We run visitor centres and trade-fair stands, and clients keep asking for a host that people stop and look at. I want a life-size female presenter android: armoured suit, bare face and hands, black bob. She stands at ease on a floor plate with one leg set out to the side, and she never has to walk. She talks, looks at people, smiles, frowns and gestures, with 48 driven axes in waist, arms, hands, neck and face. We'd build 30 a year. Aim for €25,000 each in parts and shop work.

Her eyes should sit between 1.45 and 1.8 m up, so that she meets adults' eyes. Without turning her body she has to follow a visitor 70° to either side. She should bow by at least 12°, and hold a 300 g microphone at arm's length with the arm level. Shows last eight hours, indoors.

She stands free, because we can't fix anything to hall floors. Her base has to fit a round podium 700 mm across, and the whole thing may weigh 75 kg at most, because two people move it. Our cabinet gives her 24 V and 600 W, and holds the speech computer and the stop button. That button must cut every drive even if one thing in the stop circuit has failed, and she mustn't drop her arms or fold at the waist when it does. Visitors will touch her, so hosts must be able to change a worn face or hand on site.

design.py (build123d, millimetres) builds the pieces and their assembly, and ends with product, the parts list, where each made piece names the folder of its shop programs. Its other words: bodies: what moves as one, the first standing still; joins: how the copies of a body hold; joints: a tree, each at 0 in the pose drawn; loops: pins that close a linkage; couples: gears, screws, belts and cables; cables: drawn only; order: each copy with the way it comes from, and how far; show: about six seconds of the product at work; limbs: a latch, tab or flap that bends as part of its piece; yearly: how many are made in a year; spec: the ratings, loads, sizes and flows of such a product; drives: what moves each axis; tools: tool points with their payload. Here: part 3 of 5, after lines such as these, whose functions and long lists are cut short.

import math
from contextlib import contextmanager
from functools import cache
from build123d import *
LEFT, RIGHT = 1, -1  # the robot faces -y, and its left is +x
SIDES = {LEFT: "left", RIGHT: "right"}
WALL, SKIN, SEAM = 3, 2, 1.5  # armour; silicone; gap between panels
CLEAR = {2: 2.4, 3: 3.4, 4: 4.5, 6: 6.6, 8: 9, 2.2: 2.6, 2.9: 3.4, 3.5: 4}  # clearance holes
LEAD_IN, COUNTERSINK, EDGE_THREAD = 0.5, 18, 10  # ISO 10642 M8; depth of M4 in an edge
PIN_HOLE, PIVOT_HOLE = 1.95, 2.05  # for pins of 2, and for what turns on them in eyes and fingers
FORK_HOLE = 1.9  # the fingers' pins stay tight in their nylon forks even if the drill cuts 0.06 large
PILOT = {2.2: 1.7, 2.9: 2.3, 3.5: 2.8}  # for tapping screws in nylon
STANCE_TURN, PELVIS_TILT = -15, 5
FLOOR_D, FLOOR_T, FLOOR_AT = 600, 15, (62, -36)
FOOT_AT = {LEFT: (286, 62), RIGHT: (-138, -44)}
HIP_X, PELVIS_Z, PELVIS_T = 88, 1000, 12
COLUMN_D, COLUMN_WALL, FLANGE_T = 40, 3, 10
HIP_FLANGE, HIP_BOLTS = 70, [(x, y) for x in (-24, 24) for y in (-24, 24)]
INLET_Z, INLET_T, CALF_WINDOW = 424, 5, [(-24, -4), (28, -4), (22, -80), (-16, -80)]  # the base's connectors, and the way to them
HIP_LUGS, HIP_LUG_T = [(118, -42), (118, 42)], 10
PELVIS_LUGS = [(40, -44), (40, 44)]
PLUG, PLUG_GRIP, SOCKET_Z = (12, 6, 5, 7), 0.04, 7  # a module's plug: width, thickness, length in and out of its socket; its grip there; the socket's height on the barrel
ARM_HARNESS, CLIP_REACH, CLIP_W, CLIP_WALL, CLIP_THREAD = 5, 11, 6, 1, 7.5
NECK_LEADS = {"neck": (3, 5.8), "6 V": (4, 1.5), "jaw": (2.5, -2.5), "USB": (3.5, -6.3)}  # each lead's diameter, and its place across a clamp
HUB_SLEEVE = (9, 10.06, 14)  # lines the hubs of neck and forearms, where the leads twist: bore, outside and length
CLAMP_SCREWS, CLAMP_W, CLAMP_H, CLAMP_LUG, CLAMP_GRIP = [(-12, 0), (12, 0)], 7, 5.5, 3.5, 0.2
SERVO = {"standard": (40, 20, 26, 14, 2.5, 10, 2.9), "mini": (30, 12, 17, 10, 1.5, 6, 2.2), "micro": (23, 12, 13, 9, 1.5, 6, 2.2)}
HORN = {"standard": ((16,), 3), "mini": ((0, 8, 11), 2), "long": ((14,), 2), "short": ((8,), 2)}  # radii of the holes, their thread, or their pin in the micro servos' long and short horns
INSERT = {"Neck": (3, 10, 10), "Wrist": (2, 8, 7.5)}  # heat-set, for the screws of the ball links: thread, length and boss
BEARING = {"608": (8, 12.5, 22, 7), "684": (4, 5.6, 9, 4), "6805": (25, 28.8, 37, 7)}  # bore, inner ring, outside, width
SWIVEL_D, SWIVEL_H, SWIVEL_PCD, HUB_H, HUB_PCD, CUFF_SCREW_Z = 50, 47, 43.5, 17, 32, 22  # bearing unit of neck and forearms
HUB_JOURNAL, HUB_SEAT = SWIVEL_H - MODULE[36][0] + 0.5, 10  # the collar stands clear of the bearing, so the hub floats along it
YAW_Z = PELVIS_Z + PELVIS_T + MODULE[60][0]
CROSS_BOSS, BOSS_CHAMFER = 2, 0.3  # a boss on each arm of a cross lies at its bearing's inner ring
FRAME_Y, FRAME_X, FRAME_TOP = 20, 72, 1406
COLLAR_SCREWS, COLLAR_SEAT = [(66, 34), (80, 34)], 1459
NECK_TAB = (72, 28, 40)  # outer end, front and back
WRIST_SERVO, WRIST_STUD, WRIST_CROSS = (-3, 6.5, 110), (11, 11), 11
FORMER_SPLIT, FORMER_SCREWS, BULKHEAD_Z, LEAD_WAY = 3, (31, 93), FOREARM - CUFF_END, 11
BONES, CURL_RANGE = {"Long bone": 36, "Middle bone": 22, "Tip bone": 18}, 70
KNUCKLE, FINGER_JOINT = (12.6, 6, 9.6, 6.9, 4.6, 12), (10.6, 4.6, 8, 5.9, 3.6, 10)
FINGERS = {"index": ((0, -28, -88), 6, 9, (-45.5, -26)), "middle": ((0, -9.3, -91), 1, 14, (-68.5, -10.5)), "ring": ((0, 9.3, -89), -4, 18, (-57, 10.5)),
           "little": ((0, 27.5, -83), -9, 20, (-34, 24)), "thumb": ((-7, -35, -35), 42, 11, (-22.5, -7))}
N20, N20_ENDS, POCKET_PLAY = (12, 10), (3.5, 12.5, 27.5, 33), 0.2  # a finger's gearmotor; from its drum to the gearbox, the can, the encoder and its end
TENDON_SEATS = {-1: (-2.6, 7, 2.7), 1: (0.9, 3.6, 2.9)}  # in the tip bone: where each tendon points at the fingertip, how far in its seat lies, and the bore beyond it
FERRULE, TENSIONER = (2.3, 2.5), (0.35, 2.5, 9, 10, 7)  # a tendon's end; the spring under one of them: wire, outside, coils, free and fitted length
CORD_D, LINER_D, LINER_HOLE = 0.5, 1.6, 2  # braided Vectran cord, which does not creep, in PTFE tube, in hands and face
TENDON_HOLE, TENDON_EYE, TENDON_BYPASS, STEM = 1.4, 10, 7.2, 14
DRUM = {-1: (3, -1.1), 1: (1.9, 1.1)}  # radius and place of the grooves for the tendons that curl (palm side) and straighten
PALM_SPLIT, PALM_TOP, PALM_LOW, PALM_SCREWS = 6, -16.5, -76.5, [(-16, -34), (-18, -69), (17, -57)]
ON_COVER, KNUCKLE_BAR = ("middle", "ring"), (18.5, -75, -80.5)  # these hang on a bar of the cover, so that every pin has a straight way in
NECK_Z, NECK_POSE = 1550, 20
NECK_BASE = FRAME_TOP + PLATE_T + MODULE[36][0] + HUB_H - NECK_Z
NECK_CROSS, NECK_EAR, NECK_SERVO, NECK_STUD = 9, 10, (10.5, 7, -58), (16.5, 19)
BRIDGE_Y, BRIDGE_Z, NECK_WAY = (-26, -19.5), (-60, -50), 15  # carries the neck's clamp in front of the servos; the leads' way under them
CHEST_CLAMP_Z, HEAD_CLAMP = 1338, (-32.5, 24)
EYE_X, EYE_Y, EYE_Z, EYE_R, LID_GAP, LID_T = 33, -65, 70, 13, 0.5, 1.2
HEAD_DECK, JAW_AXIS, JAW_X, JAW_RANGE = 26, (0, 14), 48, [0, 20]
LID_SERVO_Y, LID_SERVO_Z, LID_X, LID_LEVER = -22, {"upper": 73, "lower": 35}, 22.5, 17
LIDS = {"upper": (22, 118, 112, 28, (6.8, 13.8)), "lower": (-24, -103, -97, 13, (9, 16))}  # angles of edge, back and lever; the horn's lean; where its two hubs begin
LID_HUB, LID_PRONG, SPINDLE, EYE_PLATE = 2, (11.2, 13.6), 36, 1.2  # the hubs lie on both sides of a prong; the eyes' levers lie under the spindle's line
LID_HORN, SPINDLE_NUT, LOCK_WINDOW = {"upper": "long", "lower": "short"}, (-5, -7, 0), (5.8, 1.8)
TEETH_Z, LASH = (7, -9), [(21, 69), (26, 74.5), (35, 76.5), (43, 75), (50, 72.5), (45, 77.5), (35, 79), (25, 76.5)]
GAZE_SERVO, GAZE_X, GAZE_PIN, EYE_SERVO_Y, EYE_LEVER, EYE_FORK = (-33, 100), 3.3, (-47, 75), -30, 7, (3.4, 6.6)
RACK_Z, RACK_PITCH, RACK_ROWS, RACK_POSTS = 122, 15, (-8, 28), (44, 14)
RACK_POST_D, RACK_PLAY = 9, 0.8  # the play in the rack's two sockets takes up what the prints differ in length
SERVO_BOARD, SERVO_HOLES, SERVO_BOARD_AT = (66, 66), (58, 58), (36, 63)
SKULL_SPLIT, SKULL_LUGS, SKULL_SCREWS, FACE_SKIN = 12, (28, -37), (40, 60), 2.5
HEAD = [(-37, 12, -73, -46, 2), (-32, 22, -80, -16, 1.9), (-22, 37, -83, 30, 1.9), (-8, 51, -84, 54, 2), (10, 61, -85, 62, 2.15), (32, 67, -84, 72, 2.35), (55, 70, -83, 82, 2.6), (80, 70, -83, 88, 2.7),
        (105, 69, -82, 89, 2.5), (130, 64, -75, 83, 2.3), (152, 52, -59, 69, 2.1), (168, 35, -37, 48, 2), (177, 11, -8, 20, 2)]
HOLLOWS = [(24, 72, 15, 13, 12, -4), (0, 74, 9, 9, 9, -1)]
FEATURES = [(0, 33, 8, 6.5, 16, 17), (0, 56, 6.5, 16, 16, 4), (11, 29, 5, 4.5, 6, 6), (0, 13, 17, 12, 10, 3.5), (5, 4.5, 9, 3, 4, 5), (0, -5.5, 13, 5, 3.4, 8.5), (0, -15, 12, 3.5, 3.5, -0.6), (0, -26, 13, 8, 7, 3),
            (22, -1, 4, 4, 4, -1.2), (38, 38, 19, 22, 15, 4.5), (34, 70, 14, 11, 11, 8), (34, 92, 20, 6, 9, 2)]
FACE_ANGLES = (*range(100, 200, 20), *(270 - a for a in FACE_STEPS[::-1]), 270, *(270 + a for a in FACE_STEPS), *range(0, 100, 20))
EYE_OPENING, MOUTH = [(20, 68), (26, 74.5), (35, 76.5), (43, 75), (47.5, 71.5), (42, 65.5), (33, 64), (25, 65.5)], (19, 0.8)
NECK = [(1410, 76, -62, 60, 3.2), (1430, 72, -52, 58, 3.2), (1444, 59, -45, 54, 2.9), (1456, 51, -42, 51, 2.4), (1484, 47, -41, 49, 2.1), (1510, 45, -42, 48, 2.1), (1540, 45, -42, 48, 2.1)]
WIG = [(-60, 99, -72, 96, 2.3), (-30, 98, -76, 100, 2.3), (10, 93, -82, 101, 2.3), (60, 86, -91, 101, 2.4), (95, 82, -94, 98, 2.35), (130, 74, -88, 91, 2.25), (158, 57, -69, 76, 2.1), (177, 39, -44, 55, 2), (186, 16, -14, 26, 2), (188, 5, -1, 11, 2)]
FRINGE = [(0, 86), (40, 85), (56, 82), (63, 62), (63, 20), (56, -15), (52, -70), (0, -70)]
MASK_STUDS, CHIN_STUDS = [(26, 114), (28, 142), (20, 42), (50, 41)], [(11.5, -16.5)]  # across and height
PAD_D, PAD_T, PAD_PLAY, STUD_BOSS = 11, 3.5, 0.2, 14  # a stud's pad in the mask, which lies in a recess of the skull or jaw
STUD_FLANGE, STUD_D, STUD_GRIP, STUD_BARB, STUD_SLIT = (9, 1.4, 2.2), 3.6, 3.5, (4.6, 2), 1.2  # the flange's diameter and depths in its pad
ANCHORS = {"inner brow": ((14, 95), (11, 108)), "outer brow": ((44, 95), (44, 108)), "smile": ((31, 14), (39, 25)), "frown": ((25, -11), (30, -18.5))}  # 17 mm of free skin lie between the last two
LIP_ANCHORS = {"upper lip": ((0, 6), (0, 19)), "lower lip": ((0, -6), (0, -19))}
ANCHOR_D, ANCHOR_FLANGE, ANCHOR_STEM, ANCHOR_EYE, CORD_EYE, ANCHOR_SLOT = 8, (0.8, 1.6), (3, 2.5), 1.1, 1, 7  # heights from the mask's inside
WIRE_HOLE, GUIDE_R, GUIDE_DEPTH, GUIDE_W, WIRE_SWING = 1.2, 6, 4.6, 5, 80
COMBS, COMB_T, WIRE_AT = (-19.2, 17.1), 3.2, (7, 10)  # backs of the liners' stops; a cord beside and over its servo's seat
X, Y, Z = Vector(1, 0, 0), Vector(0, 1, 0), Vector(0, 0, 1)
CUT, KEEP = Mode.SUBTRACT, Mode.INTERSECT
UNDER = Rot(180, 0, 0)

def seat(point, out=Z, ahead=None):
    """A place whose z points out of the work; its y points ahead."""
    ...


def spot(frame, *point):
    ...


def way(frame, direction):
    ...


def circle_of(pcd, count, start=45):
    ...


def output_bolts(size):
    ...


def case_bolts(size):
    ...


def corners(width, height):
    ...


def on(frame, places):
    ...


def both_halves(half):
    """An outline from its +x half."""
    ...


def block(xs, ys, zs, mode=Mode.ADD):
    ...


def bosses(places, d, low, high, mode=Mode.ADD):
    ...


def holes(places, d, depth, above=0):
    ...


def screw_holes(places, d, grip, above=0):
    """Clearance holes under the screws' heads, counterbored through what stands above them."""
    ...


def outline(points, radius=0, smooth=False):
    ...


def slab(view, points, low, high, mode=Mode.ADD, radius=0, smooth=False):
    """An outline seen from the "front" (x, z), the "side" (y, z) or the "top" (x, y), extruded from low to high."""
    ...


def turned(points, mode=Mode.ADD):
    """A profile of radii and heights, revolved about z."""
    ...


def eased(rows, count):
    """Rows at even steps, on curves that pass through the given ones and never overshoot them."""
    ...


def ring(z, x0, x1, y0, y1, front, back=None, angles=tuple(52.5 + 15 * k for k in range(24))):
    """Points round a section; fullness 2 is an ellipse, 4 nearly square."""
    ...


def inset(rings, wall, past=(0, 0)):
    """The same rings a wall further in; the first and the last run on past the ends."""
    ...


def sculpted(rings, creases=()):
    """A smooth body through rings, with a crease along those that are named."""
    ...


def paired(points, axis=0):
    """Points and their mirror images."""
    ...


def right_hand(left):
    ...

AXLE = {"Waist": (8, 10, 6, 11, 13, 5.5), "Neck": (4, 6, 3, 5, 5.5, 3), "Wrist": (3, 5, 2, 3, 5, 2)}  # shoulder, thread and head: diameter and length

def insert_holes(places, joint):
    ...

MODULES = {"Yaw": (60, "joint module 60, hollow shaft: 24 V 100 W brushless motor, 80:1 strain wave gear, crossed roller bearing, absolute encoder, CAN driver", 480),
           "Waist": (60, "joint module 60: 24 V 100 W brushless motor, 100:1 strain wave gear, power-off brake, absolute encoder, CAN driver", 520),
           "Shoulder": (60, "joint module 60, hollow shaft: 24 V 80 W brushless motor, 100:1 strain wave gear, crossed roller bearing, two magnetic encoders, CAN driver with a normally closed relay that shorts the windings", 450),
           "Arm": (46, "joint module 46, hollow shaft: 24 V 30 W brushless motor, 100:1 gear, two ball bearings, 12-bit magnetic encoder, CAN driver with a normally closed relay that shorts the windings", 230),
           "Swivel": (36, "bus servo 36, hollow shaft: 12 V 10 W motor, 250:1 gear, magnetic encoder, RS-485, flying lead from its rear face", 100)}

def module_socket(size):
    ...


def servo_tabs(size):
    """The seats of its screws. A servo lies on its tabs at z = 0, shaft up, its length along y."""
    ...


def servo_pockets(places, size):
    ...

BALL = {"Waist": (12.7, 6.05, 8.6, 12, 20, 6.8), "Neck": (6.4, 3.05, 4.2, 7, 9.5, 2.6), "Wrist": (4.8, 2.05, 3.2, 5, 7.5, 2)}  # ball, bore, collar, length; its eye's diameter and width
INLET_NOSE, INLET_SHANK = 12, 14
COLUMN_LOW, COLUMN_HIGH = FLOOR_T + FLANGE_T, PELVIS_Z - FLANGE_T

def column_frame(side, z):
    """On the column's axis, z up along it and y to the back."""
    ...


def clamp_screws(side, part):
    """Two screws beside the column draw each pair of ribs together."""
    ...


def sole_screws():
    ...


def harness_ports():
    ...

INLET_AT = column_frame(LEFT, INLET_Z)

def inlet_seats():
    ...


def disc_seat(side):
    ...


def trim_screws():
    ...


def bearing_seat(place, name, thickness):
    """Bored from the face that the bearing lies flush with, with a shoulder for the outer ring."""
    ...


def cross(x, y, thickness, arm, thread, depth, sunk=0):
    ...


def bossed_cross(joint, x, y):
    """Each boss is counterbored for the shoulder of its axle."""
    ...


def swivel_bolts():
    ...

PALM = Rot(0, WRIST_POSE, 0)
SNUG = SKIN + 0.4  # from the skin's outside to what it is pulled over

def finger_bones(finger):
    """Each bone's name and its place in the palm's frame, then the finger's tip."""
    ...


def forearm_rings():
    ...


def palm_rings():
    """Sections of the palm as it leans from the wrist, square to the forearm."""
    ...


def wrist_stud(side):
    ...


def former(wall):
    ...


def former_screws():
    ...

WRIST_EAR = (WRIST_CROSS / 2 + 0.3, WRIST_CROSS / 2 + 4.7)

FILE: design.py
def make_forearm_cover():
    with BuildPart(mode=Mode.PRIVATE) as room:
        add(former(SNUG + 2))
        bosses(former_screws(), 7.5, -20, 30, CUT)
    with BuildPart() as cover:
        add(former(SNUG))
        add(room.part, mode=CUT)
        block((FORMER_SPLIT, 40), (-40, 40), (24, BULKHEAD_Z - 0.5), KEEP)
        screw_holes(former_screws(), 2.2, 8, 20)
    return cover.part


def make_wrist_cross():
    return cross(WRIST_CROSS / 2, WRIST_CROSS / 2, 6, 3, 2, 4)


def finger_motor(finger):
    """At the middle of its drum, the shaft pointing outward."""
    z, y = FINGERS[finger][3]
    return seat((0, y, z), Y * math.copysign(1, y), Z)


def knuckle_of(finger):
    return finger_bones(finger)[0][0][1] * Rot(0, -FINGERS[finger][2], 0)


def fork(place, joint):
    """A ball-ended fork, for the tongue of the next bone; its back half runs on to that bone's shoulder, and stops it when it is straight."""
    ball, tongue, _, shoulder, _, _ = joint
    with Locations(place):
        Sphere(ball / 2)
    add(place * Solid.make_cone(ball / 2 - 0.8, ball / 2 - 0.2, shoulder - 0.1, Plane((0, 0, 0.1 - shoulder), -Y, Z), 180))
    with Locations(place):
        Box(ball + 4, tongue + 0.4, 2 * shoulder, mode=CUT)
    holes([place * seat((0, 0, 0), Y)], FORK_HOLE, ball / 2 + 2, ball / 2 + 2)  # with room for the drill to run out


def pin_side(finger):
    """The side, along y, from which its knuckle is drilled and pinned."""
    return 1 if finger in ("ring", "little") else -1


def stem_holes(finger):
    return [knuckle_of(finger) * Pos(side * KNUCKLE[4], 0, KNUCKLE[3]) * UNDER for side in DRUM]


def tendon_ends(finger, side):
    """Where a tendon leaves its drum, and where it enters the knuckle's stem."""
    (z, y), (r, along) = FINGERS[finger][3], DRUM[side]
    return Vector(side * r, y + along * math.copysign(1, y), z), spot(knuckle_of(finger), side * KNUCKLE[4], 0, TENDON_EYE)


def thumb_arch(side, drop=0):
    """The thumb's tendons rise from the drum, and swing over into its stem."""
    start, eye = tendon_ends("thumb", side)
    across, down = Z.cross(eye - start).normalized(), way(knuckle_of("thumb"), -Z)
    down = (down - across * down.dot(across)).normalized()
    return Edge.make_spline([start + across.cross(Z) * drop, eye + across.cross(down) * drop], [Z, down]), across


def tendon_way(finger, side):
    start, eye = tendon_ends(finger, side)
    if finger == "thumb":
        return thumb_arch(side)[0].positions([k / 6 for k in range(7)])
    heights = [FINGERS["middle"][3][0] + z for z in (5, -5)]  # the ring finger's pass the middle finger's motor
    beside = [Vector(side * TENDON_BYPASS, start.Y + (eye.Y - start.Y) * (z - start.Z) / (eye.Z - start.Z), z) for z in heights]
    return [start, *beside * (finger == "ring"), eye]


def tendon_slot(finger, side):
    """Open along its length, so that no powder stays in it."""
    start, eye = tendon_ends(finger, side)
    half = LINER_HOLE / 2
    if finger == "thumb":
        (floor, across), back = thumb_arch(side, half), thumb_arch(side, -half)[0] @ 0
        rim = Wire.make_polygon([floor @ 1, floor @ 1 + (eye - floor @ 1) * 20, back + Z * 16, back, floor @ 0], close=False)
        extrude(Face(Wire([floor, *rim.edges()])), half, dir=across, both=True, mode=CUT)
    else:
        reach = -20 if side < 0 else TENDON_BYPASS + half if finger == "ring" else PALM_SPLIT
        slab("side", [(p.Y + half * k, p.Z) for p, k in ((start, -1), (start, 1), (eye, 1), (eye, -1))], *sorted((side * (DRUM[side][0] - 0.5), reach)), CUT)


def knuckles(fingers):
    for finger in fingers:
        bosses([knuckle_of(finger)], KNUCKLE[0] - 0.4, 0, TENDON_EYE + 1 if finger == "thumb" else STEM)
        fork(knuckle_of(finger), KNUCKLE)
        holes(stem_holes(finger), TENDON_HOLE, TENDON_EYE - KNUCKLE[3] + 1)


@cache
def palm_form():
    return PALM.inverse() * sculpted(inset(palm_rings()[3:] + forearm_rings()[:1], SNUG), (4,))


def palm_screws():
    return [seat((PALM_SPLIT + 1.6, y, z), X) for y, z in PALM_SCREWS]


@cache
def make_palm_left():
    (x, y), boss, room = WRIST_STUD, INSERT["Wrist"][2], KNUCKLE[0] + 1.2
    nose, _, encoder, end = N20_ENDS
    with BuildPart() as palm:
        add(palm_form())
        block((-13, 20), (-50, 50), (PALM_LOW, -14), KEEP)
        slab("side", [(-9, 0), (50, 0), (50, -90), (-50, -90), (-50, -31), (-9, -31)], -20, -9, CUT)  # room for the motors' leads
        add(knuckle_of("thumb") * Solid.make_box(34 + room / 2, room, 50, Plane((-34, -room / 2, -45))), mode=CUT)
        knuckles([finger for finger in FINGERS if finger not in ON_COVER])
        block((PALM_SPLIT, 20), (-50, 50), (PALM_LOW, PALM_TOP), CUT)
        block((-20, 20), (-KNUCKLE_BAR[0] - 0.3, KNUCKLE_BAR[0] + 0.3), (KNUCKLE_BAR[1] + 0.3, -90), CUT)
        for side in SIDES:
            slab("side", [(-4.5, -4), (-4.5, 4.5), (4.5, 4.5), (4.5, -4), (8, -15), (-8, -15)], *sorted(side * v for v in WRIST_EAR))
        block((x - 3, x + 3), (-y, y), (-15, 0))
        bosses([seat((x, 0, 0), Y)], boss, -y, y)
        holes([seat((0, 0, 0), X)], AXLE["Wrist"][0] + 0.2, 12, 12)
        holes([seat((WRIST_EAR[1], 0, 0), X)], 5.6, 0, 8)
        insert_holes([wrist_stud(side) for side in SIDES], "Wrist")
        for finger in FINGERS:
            with Locations(finger_motor(finger)):
                with Locations((0, 0, -(nose + end) / 2)):
                    Box(*(size + 2 * POCKET_PLAY for size in (*N20, end - nose)), mode=CUT)
                Box(26, 8.6, 7, mode=CUT)  # for the drum
                with Locations((0, 0, -(encoder + end) / 2)):
                    Box(40, 8.6, 4, mode=CUT)  # the lead and its plug leave toward the palm
            for side in DRUM:
                tendon_slot(finger, side)
        holes(palm_screws(), PILOT[2.2], 11)
    return palm.part


def make_palm_right():
    return right_hand(make_palm_left())


@cache
def make_palm_cover_left():
    half, top, low = KNUCKLE_BAR
    with BuildPart() as cover:
        add(palm_form())
        slab("side", both_halves([(31, PALM_TOP - 0.3), (31, PALM_LOW + 0.5), (half, PALM_LOW + 0.5), (half, low)]), -8, 20, KEEP)
        block((-20, PALM_SPLIT), (-50, 50), (top, 0), CUT)
        for side in SIDES:
            block((-20, PALM_SPLIT), (side * half, side * 50), (low, top), CUT)
        knuckles(ON_COVER)
        for finger in ON_COVER:
            for side in DRUM:
                tendon_slot(finger, side)
        screw_holes(palm_screws(), 2.2, 2, 12)
    return cover.part


def make_palm_cover_right():
    return right_hand(make_palm_cover_left())


def root_joint(name):
    return KNUCKLE if name == "Long bone" else FINGER_JOINT


def bone_holes(name):
    """The tendons' holes: their mouths at the shoulder, each with the point where it comes out."""
    (_, _, _, shoulder, near, _), far = root_joint(name), FINGER_JOINT[4]
    if name == "Tip bone":
        return {side: (Vector(side * near, 0, -shoulder), Vector(x, 0, -BONES[name])) for side, (x, _, _) in TENDON_SEATS.items()}
    return {side: (Vector(side * near, 0, -shoulder), Vector(side * far, 0, FINGER_JOINT[3] - BONES[name])) for side in DRUM}


def tendon_seat(side):
    """The floor of a tendon's counterbore in the tip bone, looking toward the fingertip."""
    mouth, out = bone_holes("Tip bone")[side]
    return seat(mouth + (out - mouth).normalized() * TENDON_SEATS[side][1], out - mouth, Y)


def ferrule_seat(side):
    return tendon_seat(side) * Pos(0, 0, TENSIONER[4] * (side > 0))


def make_bone(name):
    """Turns about y at the origin and points down."""
    (ball, tongue, width, shoulder, offset, _), length, r = root_joint(name), BONES[name], FINGER_JOINT[0] / 2 - 0.2
    end = 4 - length if name == "Tip bone" else -length
    with BuildPart() as bone:
        with BuildSketch(Plane.XZ):
            Circle(width / 2)
            Rectangle(width, shoulder, align=(Align.CENTER, Align.MAX))
            Circle(PIVOT_HOLE / 2, mode=CUT)
        extrude(amount=tongue / 2, both=True)
        with BuildSketch(Plane.XZ):  # the tendons lie in a groove round the tongue
            Rectangle(2 * width, 2 * shoulder)
            Circle(offset - TENDON_HOLE / 2, mode=CUT)
            Rectangle(2 * offset - TENDON_HOLE - 0.2, shoulder, align=(Align.CENTER, Align.MAX), mode=CUT)
        extrude(amount=TENDON_HOLE / 2 + 0.1, both=True, mode=CUT)
        turned([(0, -shoulder), (ball / 2 - 0.2, -shoulder), *[(r, FINGER_JOINT[3] + 2 - length)] * (name == "Long bone"), (r, end), (0, end)])
        if name == "Tip bone":
            with Locations((0, 0, end)):
                Sphere(r)
            for side, (_, _, bore) in TENDON_SEATS.items():
                holes([tendon_seat(side)], bore, 0, length)
        else:
            fork(Pos(0, 0, end), FINGER_JOINT)
        for mouth, out in bone_holes(name).values():
            holes([seat(mouth, mouth - out)], TENDON_HOLE, (out - mouth).length + 0.5, 0.5)
    return bone.part


# ---------------------------------------------------------------- neck and head, from the neck's cross


def relief(features, x, z):
    """How far the features stand out of the plain head at x and z."""
    return sum(rise * math.exp(-((x - at) / across) ** 2 - ((z - high) / (above if z > high else below)) ** 2) for x0, high, across, below, above, rise in features for at in {x0, -x0})


def head_rings(features, count, **how):
    rings = [ring(z, -half, half, face, back, full, 2.1, **how) for z, half, face, back, full in eased(HEAD, count)]
    return [[p - Y * relief(features, p.X, p.Z) * (p.Y < -30) for p in points] for points in rings]


@cache
def face_form():
    return sculpted(head_rings(HOLLOWS + FEATURES, 90, angles=FACE_ANGLES))


@cache
def skull_form(depth):
    """The plain head, depth under the skin's surface."""
    return sculpted(inset(head_rings(HOLLOWS[:1], 16)[1:], depth, (0, -depth)))


EYES = [Pos(side * EYE_X, EYE_Y, EYE_Z) for side in SIDES]
LID_R, MASK_AT = EYE_R + LID_GAP + LID_T, Pos(0, -86, 45)


def mask_openings():
    for side in SIDES:
        slab("front", [(side * x, z) for x, z in EYE_OPENING], -110, EYE_Y, CUT, smooth=True)
    slab("front", both_halves([(0, -MOUTH[1]), (MOUTH[0] / 2, -MOUTH[1]), (MOUTH[0], -1.2), (MOUTH[0], -0.4), (MOUTH[0] / 2, MOUTH[1]), (0, MOUTH[1] / 2)]), -110, -60, CUT)


def stud_seats(points):
    """On the flat faces of the mask's pads, looking into the head; each lies PAD_T behind the face where that recedes most."""
    depth = lambda x, z: max(on_face(*tuple(spot(Pos(x, z) * p))[:2]).Y for p in circle_of(STUD_FLANGE[0], 8)) + PAD_T
    return [seat((x, round(depth(x, z), 1), z), Y) for x, z in paired(points)]

@cache
def make_mask_stud():
    """Its flange is primed and moulded into a pad of the mask, which keys through the holes; its collar shuts its pocket in the mould, and its slit stem snaps through the skull or jaw."""
    (d, near, far), (barb, nose), r = STUD_FLANGE, STUD_BARB, STUD_D / 2
    with BuildPart() as stud:
        turned([(0, -far), (d / 2, -far), (d / 2, -near), (barb / 2, -near), (barb / 2, 0), (r, 0), (r, STUD_GRIP), (barb / 2, STUD_GRIP + 0.3), (barb / 2, STUD_GRIP + 0.7), (r - 0.2, STUD_GRIP + nose), (0, STUD_GRIP + nose)])
        bosses(circle_of(d - 2.6, 4), 1.2, -far, -near, CUT)
        block((-STUD_SLIT / 2, STUD_SLIT / 2), (-d, d), (0, STUD_GRIP + nose), CUT)
    return stud.part


def stud_sockets(points):
    holes(stud_seats(points), PAD_D + 2 * PAD_PLAY, 30)
    holes(stud_seats(points), STUD_D + 2 * PAD_PLAY, 0, STUD_GRIP + 3)


def anchor_seat(name):
    return face_frame(*PULLS[name]) * Pos(0, 0, -FACE_SKIN)


@cache
def make_face_anchor():
    """Its flange is moulded into the mask, which keys through the holes; a cord is hitched to the eye in its stem."""
    with BuildPart() as anchor:
        bosses([Pos()], ANCHOR_D, *ANCHOR_FLANGE)
        bosses(circle_of(ANCHOR_D - 3, 4), 1.4, *ANCHOR_FLANGE, CUT)
        bosses([Pos()], ANCHOR_STEM[0], -ANCHOR_STEM[1], ANCHOR_FLANGE[0])
        holes([seat((0, 0, -ANCHOR_EYE), Y)], CORD_EYE, ANCHOR_STEM[0], ANCHOR_STEM[0])
    return anchor.part


def mask_form():
    with BuildPart(mode=Mode.PRIVATE) as skin:
        add(face_form())
        add(skull_form(FACE_SKIN), mode=CUT)
        with Locations(*EYES):
            Sphere(LID_R + 0.4, rotation=(0, 90, 0), mode=CUT)
        mask_openings()
        for place in stud_seats(MASK_STUDS + CHIN_STUDS):
            add(place * Solid.make_cylinder(PAD_D / 2, 30, Plane.XY.offset(-30)) & skull_form(FACE_SKIN / 2))
        block((-90, 90), (SKULL_SPLIT, 120), (-60, 200), CUT)  # open at the rear, under the wig
        bosses([Pos(0, 3, -50)], 104, 0, 60, CUT)
    return skin.part


def make_face_skin():
    """Built round the middle of the face."""
    with BuildPart() as skin:
        add(MASK_AT.inverse() * mask_form())
        add([MASK_AT.inverse() * anchor_seat(name) * make_face_anchor() for name in PULLS], mode=CUT)
        add([MASK_AT.inverse() * place * make_mask_stud() for place in stud_seats(MASK_STUDS + CHIN_STUDS)], mode=CUT)
    return skin.part


def neck_rings():
    return [ring(z - NECK_Z, -half, half, front, back, full) for z, half, front, back, full in eased(NECK, 10)]


def make_neck_skin():
    with BuildPart() as skin:
        add(sculpted(neck_rings()))
        for side in SIDES:  # tabs, held under the collars' screws
            block((side * 30, side * NECK_TAB[0]), NECK_TAB[1:], (COLLAR_SEAT - SKIN - NECK_Z, COLLAR_SEAT - NECK_Z))
            holes([Pos(side * COLLAR_SCREWS[0][0], COLLAR_SCREWS[0][1], COLLAR_SEAT - NECK_Z)], CLEAR[2.9], SKIN)
        add(sculpted(inset(neck_rings(), SKIN, (1, 1))), mode=CUT)
        slab("side", [(y, z - NECK_Z) for y, z in [(-80, 1414), (-46, 1414), (-30, 1440), (-20, 1453), (80, 1453), (80, 1400), (-80, 1400)]], -90, 90, CUT)
    return skin.part


WIG_PAD, WIG_PAD_D = seat((0, 90.5, 100), Y), 24  # a flat for the tape


def make_wig():
    strands = tuple(91.5 + 3 * k for k in range(120))
    rings = [ring(z, -half, half, front, back, full, angles=strands) for z, half, front, back, full in eased(WIG, 12)]
    rings = [[p + Vector(p.X, p.Y, 0) * 0.006 * math.sin(2.3 * k) * math.cos(0.37 * k) for k, p in enumerate(points)] for points in rings]
    hanging = [ring(z, -half, half, front, back, 2.6, 2.1) for z, half, front, back in [(-64, 89, -80, 88), (0, 80, -84, 91), (60, 73, -86, 91), (96, 70.5, -86.5, 89), (112, 68, -82, 87)]]
    with BuildPart() as wig:
        add(sculpted(rings))
        add(sculpted(inset(head_rings([], 16)[7:], -0.8, (0, 0.8))), mode=CUT)
        add(sculpted(hanging), mode=CUT)
        slab("front", both_halves(FRINGE), -120, -20, CUT)
        holes([WIG_PAD], WIG_PAD_D + 2, 12)
    return wig.part


def make_eyeball():
    with BuildPart() as eye:
        Sphere(EYE_R)
        block((-20, 20), (-20, 20), (-20, -1), CUT)
        bosses([Pos()], 21, -2, 6, CUT)
        bosses([Pos()], 12, 0, 20, CUT)
        block((-20, 0), (-EYE_PLATE, EYE_PLATE), (-2, EYE_PLATE), CUT)  # a nick in the rim, toward the nose, for the lids' spindle
    return eye.part


def make_eye_camera():
    with BuildPart() as camera:
        Sphere(EYE_R)
        bosses([Pos()], 12, 6.5, 20, KEEP)
    return camera.part


@cache
def make_lashes_left():
    with BuildPart(mode=Mode.PRIVATE) as lid:
        add(face_form())
        slab("front", LASH, -110, -55, KEEP)
    with BuildPart() as lashes:
        add(Pos(0, -1.5, 0) * lid.part)
        block((0, 60), (-110, -62), (60, 90), KEEP)
        add(face_form(), mode=CUT)
    return lashes.part


def make_lashes_right():
    return right_hand(make_lashes_left())


def neck_servo(side):
    x, y, z = NECK_SERVO
    return seat((side * x, y, z), Y, Z)


def neck_horn(side):
    return seat(spot(neck_servo(side), 0, 0, SERVO["standard"][3]), Y, X * side)


def neck_stud(side):
    return seat((side * NECK_STUD[0], NECK_STUD[1], 0), X * side)


def neck_rod(side):
    """The places of its two balls: on the horn, and on the head."""
    half = BALL["Neck"][3] / 2
    return neck_horn(side) * Pos(0, HORN["standard"][0][0], half), neck_stud(side) * Pos(0, 0, half)


def post_screws():
    return on(Pos(0, 0, NECK_BASE + 3), circle_of(HUB_PCD, 4))


def neck_ear(view, side, foot):
    """One ear of a fork round the neck's cross, from the axis to the height foot, with its bearing seat and a way in for the cross's boss."""
    out = (X if view == "side" else Y) * side
    slab(view, [(-7.5, 0), (7.5, 0), (7.5, foot), (-7.5, foot)], *sorted((side * NECK_EAR, side * (NECK_EAR + 5))))
    bosses([seat(out * NECK_EAR, out)], 15, 0, 5)
    bearing_seat(seat(out * (NECK_EAR + 5), out), "684", 5)
    slab(view, both_halves([(3, 0), (3, -foot / abs(foot) * 5), (4.5, -foot / abs(foot) * 8)]), *sorted((side * NECK_EAR, side * (NECK_CROSS + CROSS_BOSS))), CUT)


# The neck's leads are held in the chest, on the neck post and under the head: they twist between the first two clamps, and bow between the last two
CHEST_CLAMP = seat((0, FRAME_Y, CHEST_CLAMP_Z), -Y, Z)
POST_CLAMP = seat((0, BRIDGE_Y[0], sum(BRIDGE_Z) / 2), -Y, Z)
DECK_CLAMP = seat((*HEAD_CLAMP, HEAD_DECK - 4), -Z, -Y)


def make_lead_clamp():
    """Lies on z = 0; the leads run along y, each a little squeezed in its groove."""
    with BuildPart() as clamp:
        with BuildSketch():
            SlotCenterToCenter(2 * CLAMP_SCREWS[1][0], CLAMP_W)
        extrude(amount=CLAMP_LUG)
        block((-8.8, 8.8), (-CLAMP_W / 2, CLAMP_W / 2), (CLAMP_LUG, CLAMP_H))
        for d, x in NECK_LEADS.values():
            holes([seat((x, 0, d / 2 - CLAMP_GRIP), Y)], d, CLAMP_W, CLAMP_W)
            block((x - d / 2, x + d / 2), (-CLAMP_W, CLAMP_W), (0, d / 2 - CLAMP_GRIP), CUT)
        screw_holes(on(Pos(0, 0, CLAMP_LUG), CLAMP_SCREWS), 3, CLAMP_LUG)
    return clamp.part


def make_neck_post():
    y = NECK_SERVO[1]
    with BuildPart() as post:
        bosses([Pos()], 44, NECK_BASE, NECK_BASE + 5)
        block((-25, 25), (y - 8, y), (NECK_BASE + 2, -15))
        block((-25, 25), (-7.5, y), (-24, -15))
        block((-25, 25), BRIDGE_Y, BRIDGE_Z)
        for side in SIDES:
            slab("side", [(-7.5, -20), *((BRIDGE_Y[0], z) for z in BRIDGE_Z[::-1]), (-16, NECK_BASE + 2), (y, NECK_BASE + 2), (y, -20)], *sorted((side * 21, side * 25)))
            neck_ear("side", side, -16)
        servo_pockets([neck_servo(side) for side in SIDES], "standard")
        block((-1, 1), (-2, y), (NECK_SERVO[2] - 10.2, NECK_SERVO[2] + 30.2), CUT)
        screw_holes(post_screws(), 3, 3, 4)
        holes([Pos(0, 0, NECK_BASE + 5)], LEAD_WAY, 5)
        slab("side", [(4, NECK_BASE), (4, NECK_BASE + 3), (-1.5, NECK_BASE + 9), (-14, NECK_BASE + 9), (-14, NECK_BASE + 4), (-8, NECK_BASE)], -NECK_WAY / 2, NECK_WAY / 2, CUT)  # the leads fan out forward
        holes(on(POST_CLAMP, CLAMP_SCREWS), PILOT[2.9], BRIDGE_Y[1] - BRIDGE_Y[0])
    return post.part


def make_neck_cross():
    return bossed_cross("Neck", NECK_CROSS, NECK_CROSS)


def lid_servo(side, which):
    return seat((side * (LID_X - SERVO["micro"][3]), LID_SERVO_Y, LID_SERVO_Z[which]), X * side, Y)


def lid_horn(side, which):
    lean = math.radians(LIDS[which][3])
    return seat((side * LID_X, LID_SERVO_Y, LID_SERVO_Z[which]), X * side, (0, math.sin(lean), math.cos(lean)))


def elevated(r, angle):
    """y and z of a point seen from the eye's centre: 0 is ahead, 90 above."""
    return -r * math.cos(math.radians(angle)), r * math.sin(math.radians(angle))


def lid_pins(side, which):
    y, z = elevated(LID_LEVER, LIDS[which][2])
    return lid_horn(side, which) * Pos(0, HORN[LID_HORN[which]][0][0]), seat((side * LID_X, EYE_Y + y, EYE_Z + z), X * side)


EYE_LINE = Pos(0, EYE_Y, EYE_Z)
SPINDLE_LOCK = EYE_LINE * seat(SPINDLE_NUT, -Y, X)
GAZE_MOUNT = seat((GAZE_X - SERVO["micro"][3], *GAZE_SERVO), X, Z)
GAZE_HORN = seat((GAZE_X, *GAZE_SERVO), X, -Y)
GAZE_PINS = GAZE_HORN * Pos(0, HORN["long"][0][0]), seat((GAZE_X, *GAZE_PIN), X)
JAW_MOUNT = seat((JAW_X - SERVO["mini"][3], *JAW_AXIS), X, -Y)
JAW_HORN = seat((JAW_X, *JAW_AXIS), X, -Z)
LINK_GAP, LINK_THICK, GAZE_LINK_T = 0.3, 2, 3.5
EYE_POST = -EYE_PLATE - LINK_THICK - LINK_GAP
BOARD_SEAT = seat((0, *SERVO_BOARD_AT), Y, Z)
REAR_WALL = SERVO_BOARD_AT[0] - 5


def eye_servo(side):
    return seat((side * EYE_X, EYE_SERVO_Y, EYE_Z - EYE_PLATE - SERVO["micro"][3]), Z, Y)


def eye_horn(side):
    return seat((side * EYE_X, EYE_SERVO_Y, EYE_Z - EYE_PLATE), Z, X * side)


def eye_pins(side):
    return eye_horn(side) * Pos(0, HORN["short"][0][0]), Pos(side * (EYE_X + EYE_LEVER), EYE_Y, EYE_Z - EYE_PLATE)


def skull_screws():
    return [seat((x, REAR_WALL + 4, z), Y) for x, z in paired([SKULL_SCREWS])]


def lug_screws():
    return [seat((x, y, HEAD_DECK - 3), -Z) for x, y in paired([SKULL_LUGS])]


def rack_screws():
    return [Pos(x, y, RACK_Z) for x, y in paired([RACK_POSTS])]


def make_head_frame():
    (lug, lug_y), block_x = NECK_STUD, LID_X - SERVO["micro"][3]
    with BuildPart() as frame:
        slab("top", both_halves([(36, -43), (49, -30), (49, 18), (45, REAR_WALL)]), HEAD_DECK - 4, HEAD_DECK)
        block((-45, 45), (REAR_WALL - 3, REAR_WALL), (HEAD_DECK, 98))
        block((-block_x, block_x), (-34, 2), (HEAD_DECK, 83))  # carries the lids' servos
        block((GAZE_MOUNT.position.X - 5, GAZE_MOUNT.position.X), (-42, -24), (80, 123))
        bosses(rack_screws(), RACK_POST_D, HEAD_DECK - RACK_Z, -4)
        bosses(on(BOARD_SEAT, corners(*SERVO_HOLES)), 7, -8, 0)
        bosses(skull_screws(), 8, -14, -4)
        bosses(on(DECK_CLAMP, CLAMP_SCREWS), 7, -8, 0)
        for side in SIDES:
            neck_ear("front", side, HEAD_DECK - 3)
            slab("side", [(lug_y - 4.5, 0), (lug_y + 4.5, 0), (lug_y + 9, HEAD_DECK - 3), (lug_y - 4.5, HEAD_DECK - 3)], *sorted((side * 6, side * lug)))
            bosses([neck_stud(side)], INSERT["Neck"][2], 6 - lug, 0)
            insert_holes([neck_stud(side)], "Neck")
            slab("side", [(-33, 34), (-33, 50), (-54, 52), (-61, 62), (-61, 73.5), (-69, 73.5), (-69, 50), (-60, 38)], *sorted(side * x for x in EYE_FORK))
            block((side * EYE_FORK[0], side * LID_PRONG[1]), (EYE_Y + 3.6, EYE_Y + 8), (EYE_Z - 2.5, EYE_Z + 2.5))
            block([side * x for x in LID_PRONG], (EYE_Y, EYE_Y + 4), (EYE_Z - 2.5, EYE_Z + 2.5))
            bosses([EYE_LINE * seat((0, 0, 0), X * side)], 6, *LID_PRONG)
        block((JAW_MOUNT.position.X - 5, JAW_MOUNT.position.X), (-30, 12), (5, HEAD_DECK - 3))
        block((0.5 - JAW_X, 6 - JAW_X), (-5, 5), (JAW_AXIS[1] - 5, HEAD_DECK - 3))
        block([-x for x in EYE_FORK], (EYE_Y - 6, EYE_Y - 2), (EYE_Z - 3.5, EYE_Z + 3.5))
        with Locations(SPINDLE_LOCK * Pos(0, 0, 1)):  # with a slot for a captive nut
            Box(7, 7, 4.4)
            with Locations((-1, 0, -0.15)):
                Box(6.8, 4.1, 1.9, mode=CUT)
        holes([SPINDLE_LOCK], CLEAR[2], 7, 4)
        block([-x for x in EYE_FORK], (EYE_Y - LOCK_WINDOW[0], EYE_Y), (EYE_Z - LOCK_WINDOW[1] / 2, EYE_Z + LOCK_WINDOW[1] / 2), CUT)  # the fork's cheek is open on both sides of the set screw
        holes([seat((-JAW_X, *JAW_AXIS), -X)], PIN_HOLE, 16)
        holes([EYE_LINE * seat((LID_PRONG[1], 0, 0), X)], PIVOT_HOLE, 2 * LID_PRONG[1])
        servo_pockets([lid_servo(side, which) for side in SIDES for which in LIDS] + [GAZE_MOUNT], "micro")
        for z in LID_SERVO_Z.values():  # the pockets from either side run into each other
            block((-1, 1), (LID_SERVO_Y - 6.2, LID_SERVO_Y + 17.2), (z - 6.2, z + 6.2), CUT)
            block((-5.5, 5.5), (LID_SERVO_Y + 16, 3), (z - 6.2, z + 6.2), CUT)  # a window for the leads and their plugs
            block((-block_x, block_x), (LID_SERVO_Y + 16, LID_SERVO_Y + 19.7), (z + 2.4, z + 6.2), CUT)  # a lead slides down this notch with its servo
        servo_pockets([JAW_MOUNT], "mini")
        holes(rack_screws() + skull_screws(), PILOT[2.9], 14)
        holes(on(BOARD_SEAT, corners(*SERVO_HOLES)), PILOT[2.9], 8)
        screw_holes(lug_screws(), 2.9, 3, 1)
        block((-22, 22), (REAR_WALL - 4, REAR_WALL + 1), (52, 88), CUT)
        holes(on(DECK_CLAMP, CLAMP_SCREWS), PILOT[2.9], 8)
        holes([Pos(26, 14, HEAD_DECK)], 14, 4)  # for the jaw servo's lead
    return frame.part


def cradle_pins():
    """For the two eyes and the gaze link."""
    return [*(Pos(side * EYE_X, 0, EYE_POST) for side in SIDES), EYE_LINE.inverse() * GAZE_PINS[1]]


def make_eye_cradle():
    """Tips both eyes; built round their common axis."""
    own = EYE_LINE.inverse()
    shelf = (own * eye_servo(LEFT)).position.Z
    y, z = GAZE_PIN[0] - EYE_Y, GAZE_PIN[1] - EYE_Z
    with BuildPart() as cradle:
        slab("side", [(-3.5, -3.5), (10, -3.5), (17, EYE_POST - 4), (21, EYE_POST - 4), (21, z + 3), (15, z + 3), (8, 3.5), (-3.5, 3.5)], -3, 3, radius=2)
        block((0, GAZE_X), (y - 2.5, y + 2.5), (z - 2.5, z + 2.5))
        block((-43, 43), (16.5, 20.5), (EYE_POST - 4, EYE_POST))
        for side in SIDES:
            block((side * (EYE_X - 2.5), side * (EYE_X + 2.5)), (0, 17), (EYE_POST - 3, EYE_POST))
            bosses([Pos(side * EYE_X, 0)], 6, EYE_POST - 3, EYE_POST)
            block((side * 27.5, side * 43), (16.5, 20.5), (shelf, EYE_POST))
            block((side * 27.5, side * 43), (16.5, 58), (shelf - 5, shelf))
        servo_pockets([own * eye_servo(side) for side in SIDES], "micro")
        holes(cradle_pins(), PIN_HOLE, 7)
        holes([seat((0, 0, 0), X)], PIVOT_HOLE, 4, 4)
    return cradle.part


def make_eye_carrier():
    with BuildPart() as carrier:
        block((-11, 11), (-6, -3.5), (-11, 11))
        block((-11, 11), (-4, 3), (-EYE_PLATE - LINK_THICK, -EYE_PLATE))
        bosses([seat((0, 0, 0), Y)], 20.9, -7, 4, KEEP)
        holes([Pos()], PIVOT_HOLE, 4)
        holes([Pos(side * EYE_LEVER, 0) for side in SIDES], PIN_HOLE, 4)
        holes([seat((0, 0, 4), Y)], 4, 7)  # for the camera's lead
    return carrier.part


def make_lid(which):
    """Built round the eyes' common axis."""
    edge, back, lever, _, hubs = LIDS[which]
    axis, pin, ahead = [seat((0, 0, 0), X)], seat((LID_X, *elevated(LID_LEVER, lever)), X), math.copysign(1, edge - back)
    with BuildPart() as lid:
        with Locations((EYE_X, 0, 0)):
            Sphere(LID_R, rotation=(0, 90, 0))
        bosses(axis, 11.2, hubs[0], LID_X)
        bosses(axis, 7.2, hubs[0] + LID_HUB, hubs[1], CUT)
        bosses(axis, 7.2, hubs[1] + LID_HUB, 60, CUT)
        slab("side", [(0, 0), *(elevated(30, a) for a in (edge, (edge + back) / 2, back))], 0, EYE_X + EYE_R - 0.5, KEEP)
        for hub in hubs:
            bosses(axis, 6.4, hub, hub + LID_HUB)
        slab("side", [elevated(4.8, lever + 60 * ahead), elevated(LID_LEVER, lever + 7 * ahead), elevated(LID_LEVER, lever - 7 * ahead), elevated(4.8, lever - 5 * ahead)], LID_X - 2.5, LID_X)
        bosses([pin], 5, -2.5, 0)
        with Locations((EYE_X, 0, 0)):
            Sphere(EYE_R + LID_GAP, rotation=(0, 90, 0), mode=CUT)
        holes([pin], PIN_HOLE, 3)
        bosses(axis, PIVOT_HOLE, 0, SPINDLE / 2, CUT)
    return lid.part


def make_link(first, second, thickness=LINK_THICK):
    length = (second.position - first.position).length
    with BuildPart() as link:
        with BuildSketch():
            with Locations((0, length / 2)):
                Rectangle(3.5, length)
            with Locations((0, 0), (0, length)):
                Circle(2.4)
                Circle(PIVOT_HOLE / 2, mode=CUT)
        extrude(amount=thickness)
    return link.part


def rack_servos():
    return [seat((RACK_PITCH * k, y, RACK_Z), Z, Y) for y in RACK_ROWS for k in range(-2, 3)]


def rack_horn(mount):
    """At rest, with its cord let out."""
    return mount * Pos(0, 0, SERVO["micro"][3]) * Rot(0, 0, -90 - WIRE_SWING / 2)


def liner_stops():
    return [seat((RACK_PITCH * k + WIRE_AT[0], y - COMB_T, RACK_Z + WIRE_AT[1]), -Y) for y in COMBS for k in range(-2, 3)]


def make_servo_rack():
    with BuildPart() as rack:
        slab("top", both_halves([(44, COMBS[0] - COMB_T), (50, 4), (50, 24), (40, 52)]), RACK_Z - 5, RACK_Z, radius=4)
        for y in COMBS:
            block((-26, 40), (y - COMB_T, y), (RACK_Z, RACK_Z + WIRE_AT[1] + 2.5))
        holes(liner_stops(), WIRE_HOLE, COMB_T)
        holes(liner_stops(), LINER_HOLE, COMB_T / 2)
        bosses(rack_screws(), RACK_POST_D + RACK_PLAY, -6, -4, CUT)
        servo_pockets(rack_servos(), "micro")
        screw_holes(rack_screws(), 2.9, 5)
    return rack.part


SKULL_OUT, SKULL_IN = FACE_SKIN + 0.1, FACE_SKIN + 2.1
PULLS = {**{f"{name} {SIDES[side]}": [(side * x, z) for x, z in points] for name, points in ANCHORS.items() for side in SIDES}, **LIP_ANCHORS}


@cache
def head_rows():
    return eased(HEAD, 400)


def on_face(x, z):
    """The point of the plain face at x and z."""
    _, half, face, back, full = min(head_rows(), key=lambda row: abs(row[0] - z))
    return Vector(x, (face + back) / 2 - (back - face) / 2 * (1 - abs(x / half) ** full) ** (1 / full), z)


def face_frame(at, toward):
    """On the plain face, z outward and y toward another point of it."""
    x, z = at
    out = (on_face(x + 3, z) - on_face(x - 3, z)).cross(on_face(x, z + 3) - on_face(x, z - 3)).normalized()
    along = on_face(*toward) - on_face(x, z)
    return seat(on_face(x, z), out, (along - out * along.dot(out)).normalized())


def pulls_on(jaw):
    return [(anchor, guide) for anchor, guide in PULLS.values() if (guide[1] < 0) == jaw]


def guide_mouth(anchor, guide):
    return face_frame(guide, anchor) * Pos(0, 0, -GUIDE_DEPTH)


def guide_blocks(jaw):
    """Left standing in the room behind the face."""
    with Locations(*(guide_mouth(*pull) * Pos(0, 0, -GUIDE_R) for pull in pulls_on(jaw))):
        Box(GUIDE_W, GUIDE_R + 3.5, 2 * GUIDE_R, align=(Align.CENTER, Align.MAX, Align.MIN), mode=CUT)


def cord_ways(jaw):
    """Each anchor's stem runs in a slot. At its end the liner is seated behind a mouth, and takes the cord inward round a quarter circle."""
    with BuildPart(mode=Mode.PRIVATE) as bend:
        with BuildSketch(Plane.XZ.offset(1)):
            Circle(LINER_HOLE / 2)
        revolve(axis=Axis((0, -1, -GUIDE_R), X), revolution_arc=100)
        bosses([seat((0, 0, 0), Y)], WIRE_HOLE, -1.2, 2)
    for anchor, guide in pulls_on(jaw):
        mouth = guide_mouth(anchor, guide)
        length = (on_face(*anchor) - on_face(*guide)).length + ANCHOR_SLOT / 2
        extrude(mouth * Pos(0, 0, -3.5) * outline(both_halves([(GUIDE_W / 2 - 0.5, 0), (ANCHOR_SLOT / 2, length / 2), (ANCHOR_SLOT / 2, length)]), 1), 9, dir=way(mouth, Z), mode=CUT)
        add(mouth * bend.part, mode=CUT)


def make_skull_front():
    x, y = SKULL_LUGS
    with BuildPart(mode=Mode.PRIVATE) as room:
        add(skull_form(SKULL_IN))
        block((-24, 24), (-90, -64), (TEETH_Z[0] - 1, TEETH_Z[0] + 2), CUT)  # shelf for the teeth
        bosses(stud_seats(MASK_STUDS), STUD_BOSS, -30, STUD_GRIP, CUT)
        guide_blocks(False)
        for side in SIDES:
            block((side * (x - 4), side * (x + 4)), (-90, y + 4), (HEAD_DECK, HEAD_DECK + 7), CUT)
    with BuildPart() as skull:
        add(skull_form(SKULL_OUT))
        add(room.part, mode=CUT)
        cord_ways(False)
        slab("side", [(-100, TEETH_Z[0]), (-56, TEETH_Z[0]), (-40, HEAD_DECK), (SKULL_SPLIT, HEAD_DECK), (SKULL_SPLIT, 190), (-100, 190)], -80, 80, KEEP)
        for side in SIDES:
            slab("front", [(side * x, z) for x, z in [(12, 50), (50, 50), (50, 88), (12, 88)]], -100, -45, CUT, 8)
        holes(lug_screws(), PILOT[2.9], 11)
        stud_sockets(MASK_STUDS)
    return skull.part


def make_skull_back():
    with BuildPart(mode=Mode.PRIVATE) as room:
        add(skull_form(2.2))
        bosses(skull_screws(), 9.4, -4, 60, CUT)
    with BuildPart() as skull:
        add(skull_form(0.05))
        add(room.part, mode=CUT)
        block((-80, 80), (SKULL_SPLIT + 0.3, 100), (HEAD_DECK, 190), KEEP)
        bosses([WIG_PAD], WIG_PAD_D, -5.4, 0)
        screw_holes(skull_screws(), 2.9, 4, 60)
    return skull.part


def jaw_screws():
    return on(JAW_HORN * Pos(0, 0, 3), [(0, r) for r in HORN["mini"][0][:2]])


def make_jaw():
    y, z = JAW_AXIS
    with BuildPart(mode=Mode.PRIVATE) as room:
        add(skull_form(SKULL_IN + 0.3))
        for side in SIDES:  # the cheeks are solid where the arms join them
            block((side * JAW_X, side * 70), (-46, -35), (1, 12), CUT)
        slab("top", both_halves([(45, -90), (45, -46), (30, -46), (15, -64)]), TEETH_Z[1] - 3, TEETH_Z[1] + 1, CUT)  # the shelf for the teeth ties the chin to the cheeks, behind the anchors' slots
        bosses(stud_seats(CHIN_STUDS), STUD_BOSS, -30, STUD_GRIP, CUT)
        guide_blocks(True)
    with BuildPart() as jaw:
        add(skull_form(SKULL_OUT + 0.3))
        add(room.part, mode=CUT)
        cord_ways(True)
        stud_sockets(CHIN_STUDS)
        slab("side", [(-100, TEETH_Z[1]), (-60, TEETH_Z[1]), (-44, 9), (-30, 9), (-30, -4), (-50, -26), (-100, -26)], -80, 80, KEEP)
        for side in SIDES:
            slab("side", [(y + 5, z + 5), (y - 5, z + 5), (-38, 8), (-36, 2), (y - 8, z - 11), (y + 5, z - 11)], *sorted((side * JAW_X, side * (JAW_X + 3))), radius=2)
        screw_holes(jaw_screws(), 2, 3)
        holes([seat((-JAW_X, y, z), X)], 2.2, 3)
    return jaw.part


def make_teeth():
    """One row, standing on z = 0."""
    with BuildPart() as teeth:
        with BuildSketch():
            with Locations((0, -53)):
                with PolarLocations(22, 8, 228, 96):
                    RectangleRounded(3, 5, 1)
        extrude(amount=7.6)
        with BuildSketch():
            with BuildLine():
                CenterArc((0, -53), 21.5, 221, 98)
            trace(line_width=3)
        extrude(amount=3)
    return teeth.part


# ---------------------------------------------------------------- how it goes together
PLACES, BODIES, STEPS, SOCKETS = {}, {"stand": []}, [[]], {}
JOINS, JOINTS, LOOPS, LIMBS, COUPLES, DRIVES, CABLES, TOOLS = ([] for _ in range(8))
SCREWS = {"cap": "Cap screw M", "button": "Button screw M", "countersunk": "Countersunk screw M", "tapping": "Tapping screw "}


def copy(piece, place, body):
    PLACES.setdefault(piece, []).append(place)
    name = f"{piece}-{len(PLACES[piece])}"
    BODIES.setdefault(body, []).append(name)
    return name


def copies(piece, shape):
    return [place * shape for place in PLACES[piece]]


def step(names, direction, travel):
    STEPS[-1].append({"put": names, "from": tuple(direction), "travel": travel} if STEPS[-1] else {"put": names})


def fit(piece, place, body, out=Z, travel=80):
    """Puts a copy in its place, coming from out in its own frame."""
    name = copy(piece, place, body)
    step([name], way(place, out), travel)
    return name


def fasten(kind, d, length, places, body, travel=None):
    """Screws that go into metal get medium-strength threadlocker."""
    for place in places:
        name, out = copy(f"{SCREWS[kind]}{d}x{length}", place, body), tuple(way(place, Z))
        if place is not places[0] and math.dist(STEPS[-1][-1]["from"], out) < 1e-6:
            STEPS[-1][-1]["put"].append(name)
        else:
            step([name], out, travel or length + 2)


@contextmanager
def built_aside(name, direction, travel):
    STEPS.append([])
    yield
    steps = STEPS.pop()
    STEPS[-1].append({"group": name, "steps": steps})
    STEPS[-1].append({"put": ["@" + name], "from": tuple(direction), "travel": travel})


def hinge(name, parent, child, frame, axis=Z, span=None, **more):
    JOINTS.append({"name": name, "type": "hinge", "on": parent, "moves": child, "at": tuple(frame.position), "axis": tuple(way(frame, axis)), **({"range": span} if span else {}), **more})


def drive(joint, motor, rated, peak, speed, **more):
    DRIVES.append({"joint": joint, "by": motor, "rated": rated, "peak": peak, "speed": speed, **more})


def unit(parts, direction, travel):
    """The parts of one bought unit, each as piece, place and body, go in together."""
    names = [copy(*part) for part in parts]
    step(names, direction, travel)
    return names


def module(kind, case, output, parent, child, socket=None):
    """Sets a joint module on its rear face, with its socket that way."""
    if socket is not None:
        case = Plane(case.position, x_dir=socket, z_dir=way(case, Z)).location
    names = unit([(kind + " module", case, parent), (kind + " output", output, child)], way(case, Z), 70)
    SOCKETS[names[0]] = case * module_socket(MODULES[kind][0]), parent
    return names


def steered(piece, place, body, *moves):
    """Puts a copy in its place by several straight moves, which count from there outward."""
    name = copy(piece, place, body)
    STEPS[-1].append({"put": [name], "path": [tuple(move) for move in moves]})
    return name


def plug_in(motor, *moves, plug="Module plug"):
    place, body = SOCKETS[motor[0]]
    JOINS.append([steered(plug, place, body, way(place, Z) * (PLUG[2] + 1), *moves), motor[0], "press"])  # pushed in by hand till its latch clicks


def clipped(place, body):
    fit("Cable clip", place, body, Z, 8)
    fasten("button", 3, 8, [place * Pos(0, 0, 2 * CLIP_WALL)], body)


def clamped(place, body, kind, d, length):
    fit("Lead clamp", place, body, Z, 8)
    fasten(kind, d, length, on(place * Pos(0, 0, CLAMP_LUG), CLAMP_SCREWS), body)


def servo(size, horn, mount, horn_place, parent, child):
    names = unit([({"standard": "Neck", "mini": "Mini", "micro": "Micro"}[size] + " servo", mount, parent), (horn + " horn", horn_place, child)], way(mount, Z), SERVO[size][2] + 12)
    fasten("tapping", SERVO[size][6], 9.5 if size == "standard" else 6.5, on(mount, servo_tabs(size)), parent)
    return names


def bearing(name, face, housing, outer_body, inner_body):
    """Presses a ball bearing into its seat, flush with the face."""
    place = face * Pos(0, 0, -BEARING[name][3])
    outer, inner = unit([("Outer ring " + name, place, outer_body), ("Inner ring " + name, place, inner_body)], way(face, Z), 12)
    JOINS.append([outer, housing, "press"])


def axles(joint, seats, body):
    """Shoulder screws through the ears into a cross."""
    for place in seats:
        fit(joint + " axle", place * Pos(0, 0, AXLE[joint][1]), body, Z, 22)


def bushed(bush, face, holder, body, travel=10):
    """A grommet in a hole that leads pass."""
    JOINS.append([fit(bush, face, body, Z, travel), holder, "press"])  # pushed in by hand


def swivel(plate, underside, base, hub, parent, child, mount_seat, length, lead):
    """Servo, housing, thin bearing and hub of the neck or a forearm, on a plate that is already there. The servo's lead lies that way, and gets its plug once it is through the plate."""
    bushed("Twist bush", underside, plate, parent)
    motor = module("Swivel", base, hub, parent, child, lead)
    fasten("cap", 3, length, on(mount_seat, case_bolts(36)), parent)
    with built_aside(child + " bearing", way(base, Z), 50):
        bearing("6805", base * Pos(0, 0, SWIVEL_H), fit("Swivel housing", base * Rot(0, 0, 90), parent), parent, child)
    fasten("cap", 3, length, on(mount_seat, swivel_bolts()), parent)
    holder = fit("Swivel hub", hub, child, Z, 25)
    fasten("cap", 3, 16, on(hub * Pos(0, 0, HUB_SEAT), output_bolts(36)), child)
    bushed("Hub sleeve", hub * Pos(0, 0, HUB_H - LEAD_IN - HUB_SLEEVE[2]), holder, child, HUB_H)
    return motor


def toward(first, second):
    """At the first place, y pointing at the second."""
    along = (second.position - first.position).normalized()
    return Plane(first.position, x_dir=along.cross(way(first, Z)), z_dir=along.cross(way(first, Z)).cross(along)).location


def rod_joints(name, crank, far_body, first, second):
    JOINTS.append({"name": name, "type": "ball", "on": crank, "moves": name, "at": tuple(first.position), "axis": tuple((second.position - first.position).normalized()), "range": [-60, 60]})
    LOOPS.append({"between": [name, far_body], "type": "ball", "at": tuple(second.position)})


def pushrod(joint, name, crank, far_body, first, second):
    unit([(joint + " pushrod", toward(first, second), name), (joint + " ball", first, crank), (joint + " ball", second, far_body)], way(first, Z), 30)
    rod_joints(name, crank, far_body, first, second)


def ball_seat(joint, ball):
    return [ball * Pos(0, 0, BALL[joint][3] / 2)]


def inserts(joint, places, holder, body):
    JOINS.extend([fit(joint + " insert", place, body, Z, 8), holder, "press"] for place in places)  # melted in with an iron


STANCE = Rot(0, 0, STANCE_TURN)

def lay_stand():
    floor = STANCE * Pos(*FLOOR_AT)
    fit("Floor plate", floor, "stand")
    for side, word in SIDES.items():
        with built_aside(word + " leg", Z, 60):  # fillet welds, in a jig
            column = fit("Leg column " + word, STANCE * column_frame(side, COLUMN_LOW), "stand")
            JOINS.append([fit("Sole plate", STANCE * Pos(*FOOT_AT[side], FLOOR_T), "stand", -Z, 30), column, "weld"])
            JOINS.append([fit("Hip flange", STANCE * Pos(side * HIP_X, 0, COLUMN_HIGH), "stand", Z, 30), column, "weld"])
            if side == LEFT:
                JOINS.append([fit("Inlet plate", STANCE * INLET_AT, "stand", Y, 30), column, "weld"])
    for port in harness_ports():
        bushed("Column grommet", STANCE * port * Pos(0, 0, COLUMN_D / 2), "Leg column left-1", "stand")
    for kind, place in inlet_seats().items():
        fit(kind + " inlet", STANCE * place, "stand", Z, 20)
        fit(kind + " inlet nut", STANCE * place * Pos(0, 0, -INLET_T) * UNDER, "stand", Z, 12)
    fasten("countersunk", 8, 25, on(floor, sole_screws()), "stand")
    pelvis, top = STANCE * Pos(0, 0, PELVIS_Z), STANCE * Pos(0, 0, PELVIS_Z + PELVIS_T)
    fit("Pelvis plate", pelvis, "stand")
    fasten("cap", 8, 20, [p for side in SIDES for p in on(top * Pos(side * HIP_X, 0), HIP_BOLTS)], "stand")
    yaw = module("Yaw", top, Pos(0, 0, YAW_Z), "stand", "waist", way(STANCE, Y))
    fasten("cap", 4, 20, on(pelvis * UNDER, case_bolts(60)), "stand")
    plug_in(yaw)
    hinge("waist yaw", "stand", "waist", Pos(0, 0, YAW_Z), Z, [-30, 30])
    drive("waist yaw", yaw, 15, 34, 45)
    with built_aside("pelvis front", way(STANCE, -Y), 120):
        fit("Pelvis front", STANCE, "stand")
        fit("Pelvis trim", STANCE, "stand", -Y)
        fasten("tapping", 2.9, 9.5, on(STANCE, trim_screws()), "stand")
        for side in SIDES:
            fit("Hip disc", STANCE * disc_seat(side), "stand", Z, 30)
            fasten("cap", 4, 25, [STANCE * disc_seat(side) * seat((0, 0, -20), -Z)], "stand")
    fit("Pelvis back", STANCE, "stand", Y, 120)
    fasten("cap", 4, 12, [top * Pos(side * x, y, 5) for side in SIDES for x, y in PELVIS_LUGS], "stand")


def lay_leg_armour():
    pelvis = STANCE * Pos(0, 0, PELVIS_Z)
    for side, word in SIDES.items():
        fit("Hip shell " + word, STANCE, "stand", X * side, 120)
        fasten("tapping", 2.9, 22, [pelvis * Pos(side * x, y) * UNDER for x, y in HIP_LUGS], "stand")
    for part, front, back in (("boot", "Boot", "Heel"), ("knee", "Knee front", "Knee back"), ("shin", "Shin front", "Calf"), ("thigh", "Thigh front", "Thigh back")):
        for side, word in SIDES.items():
            if part == "thigh":
                with built_aside(word + " thigh front", way(STANCE, -Y), 160):
                    half = fit(f"{front} {word}", STANCE, "stand")
                    JOINS.append([fit("Groin panel " + word, STANCE, "stand", Y, 90), half, "glue"])
            else:
                half = fit(f"{front} {word}", STANCE, "stand", -Y, 160)
            halves = [half, fit(f"{back} {word}", STANCE, "stand", Y, 160)]
            fasten("tapping", 2.9, 16, on(STANCE, clamp_screws(side, part)), "stand")
            JOINS.extend([half, f"Leg column {word}-1", "clamp"] for half in halves)
    for kind, place in inlet_seats().items():
        steered(kind + " plug", STANCE * place, "stand", way(STANCE * place, Z) * INLET_NOSE, way(STANCE * INLET_AT, Y) * 70)
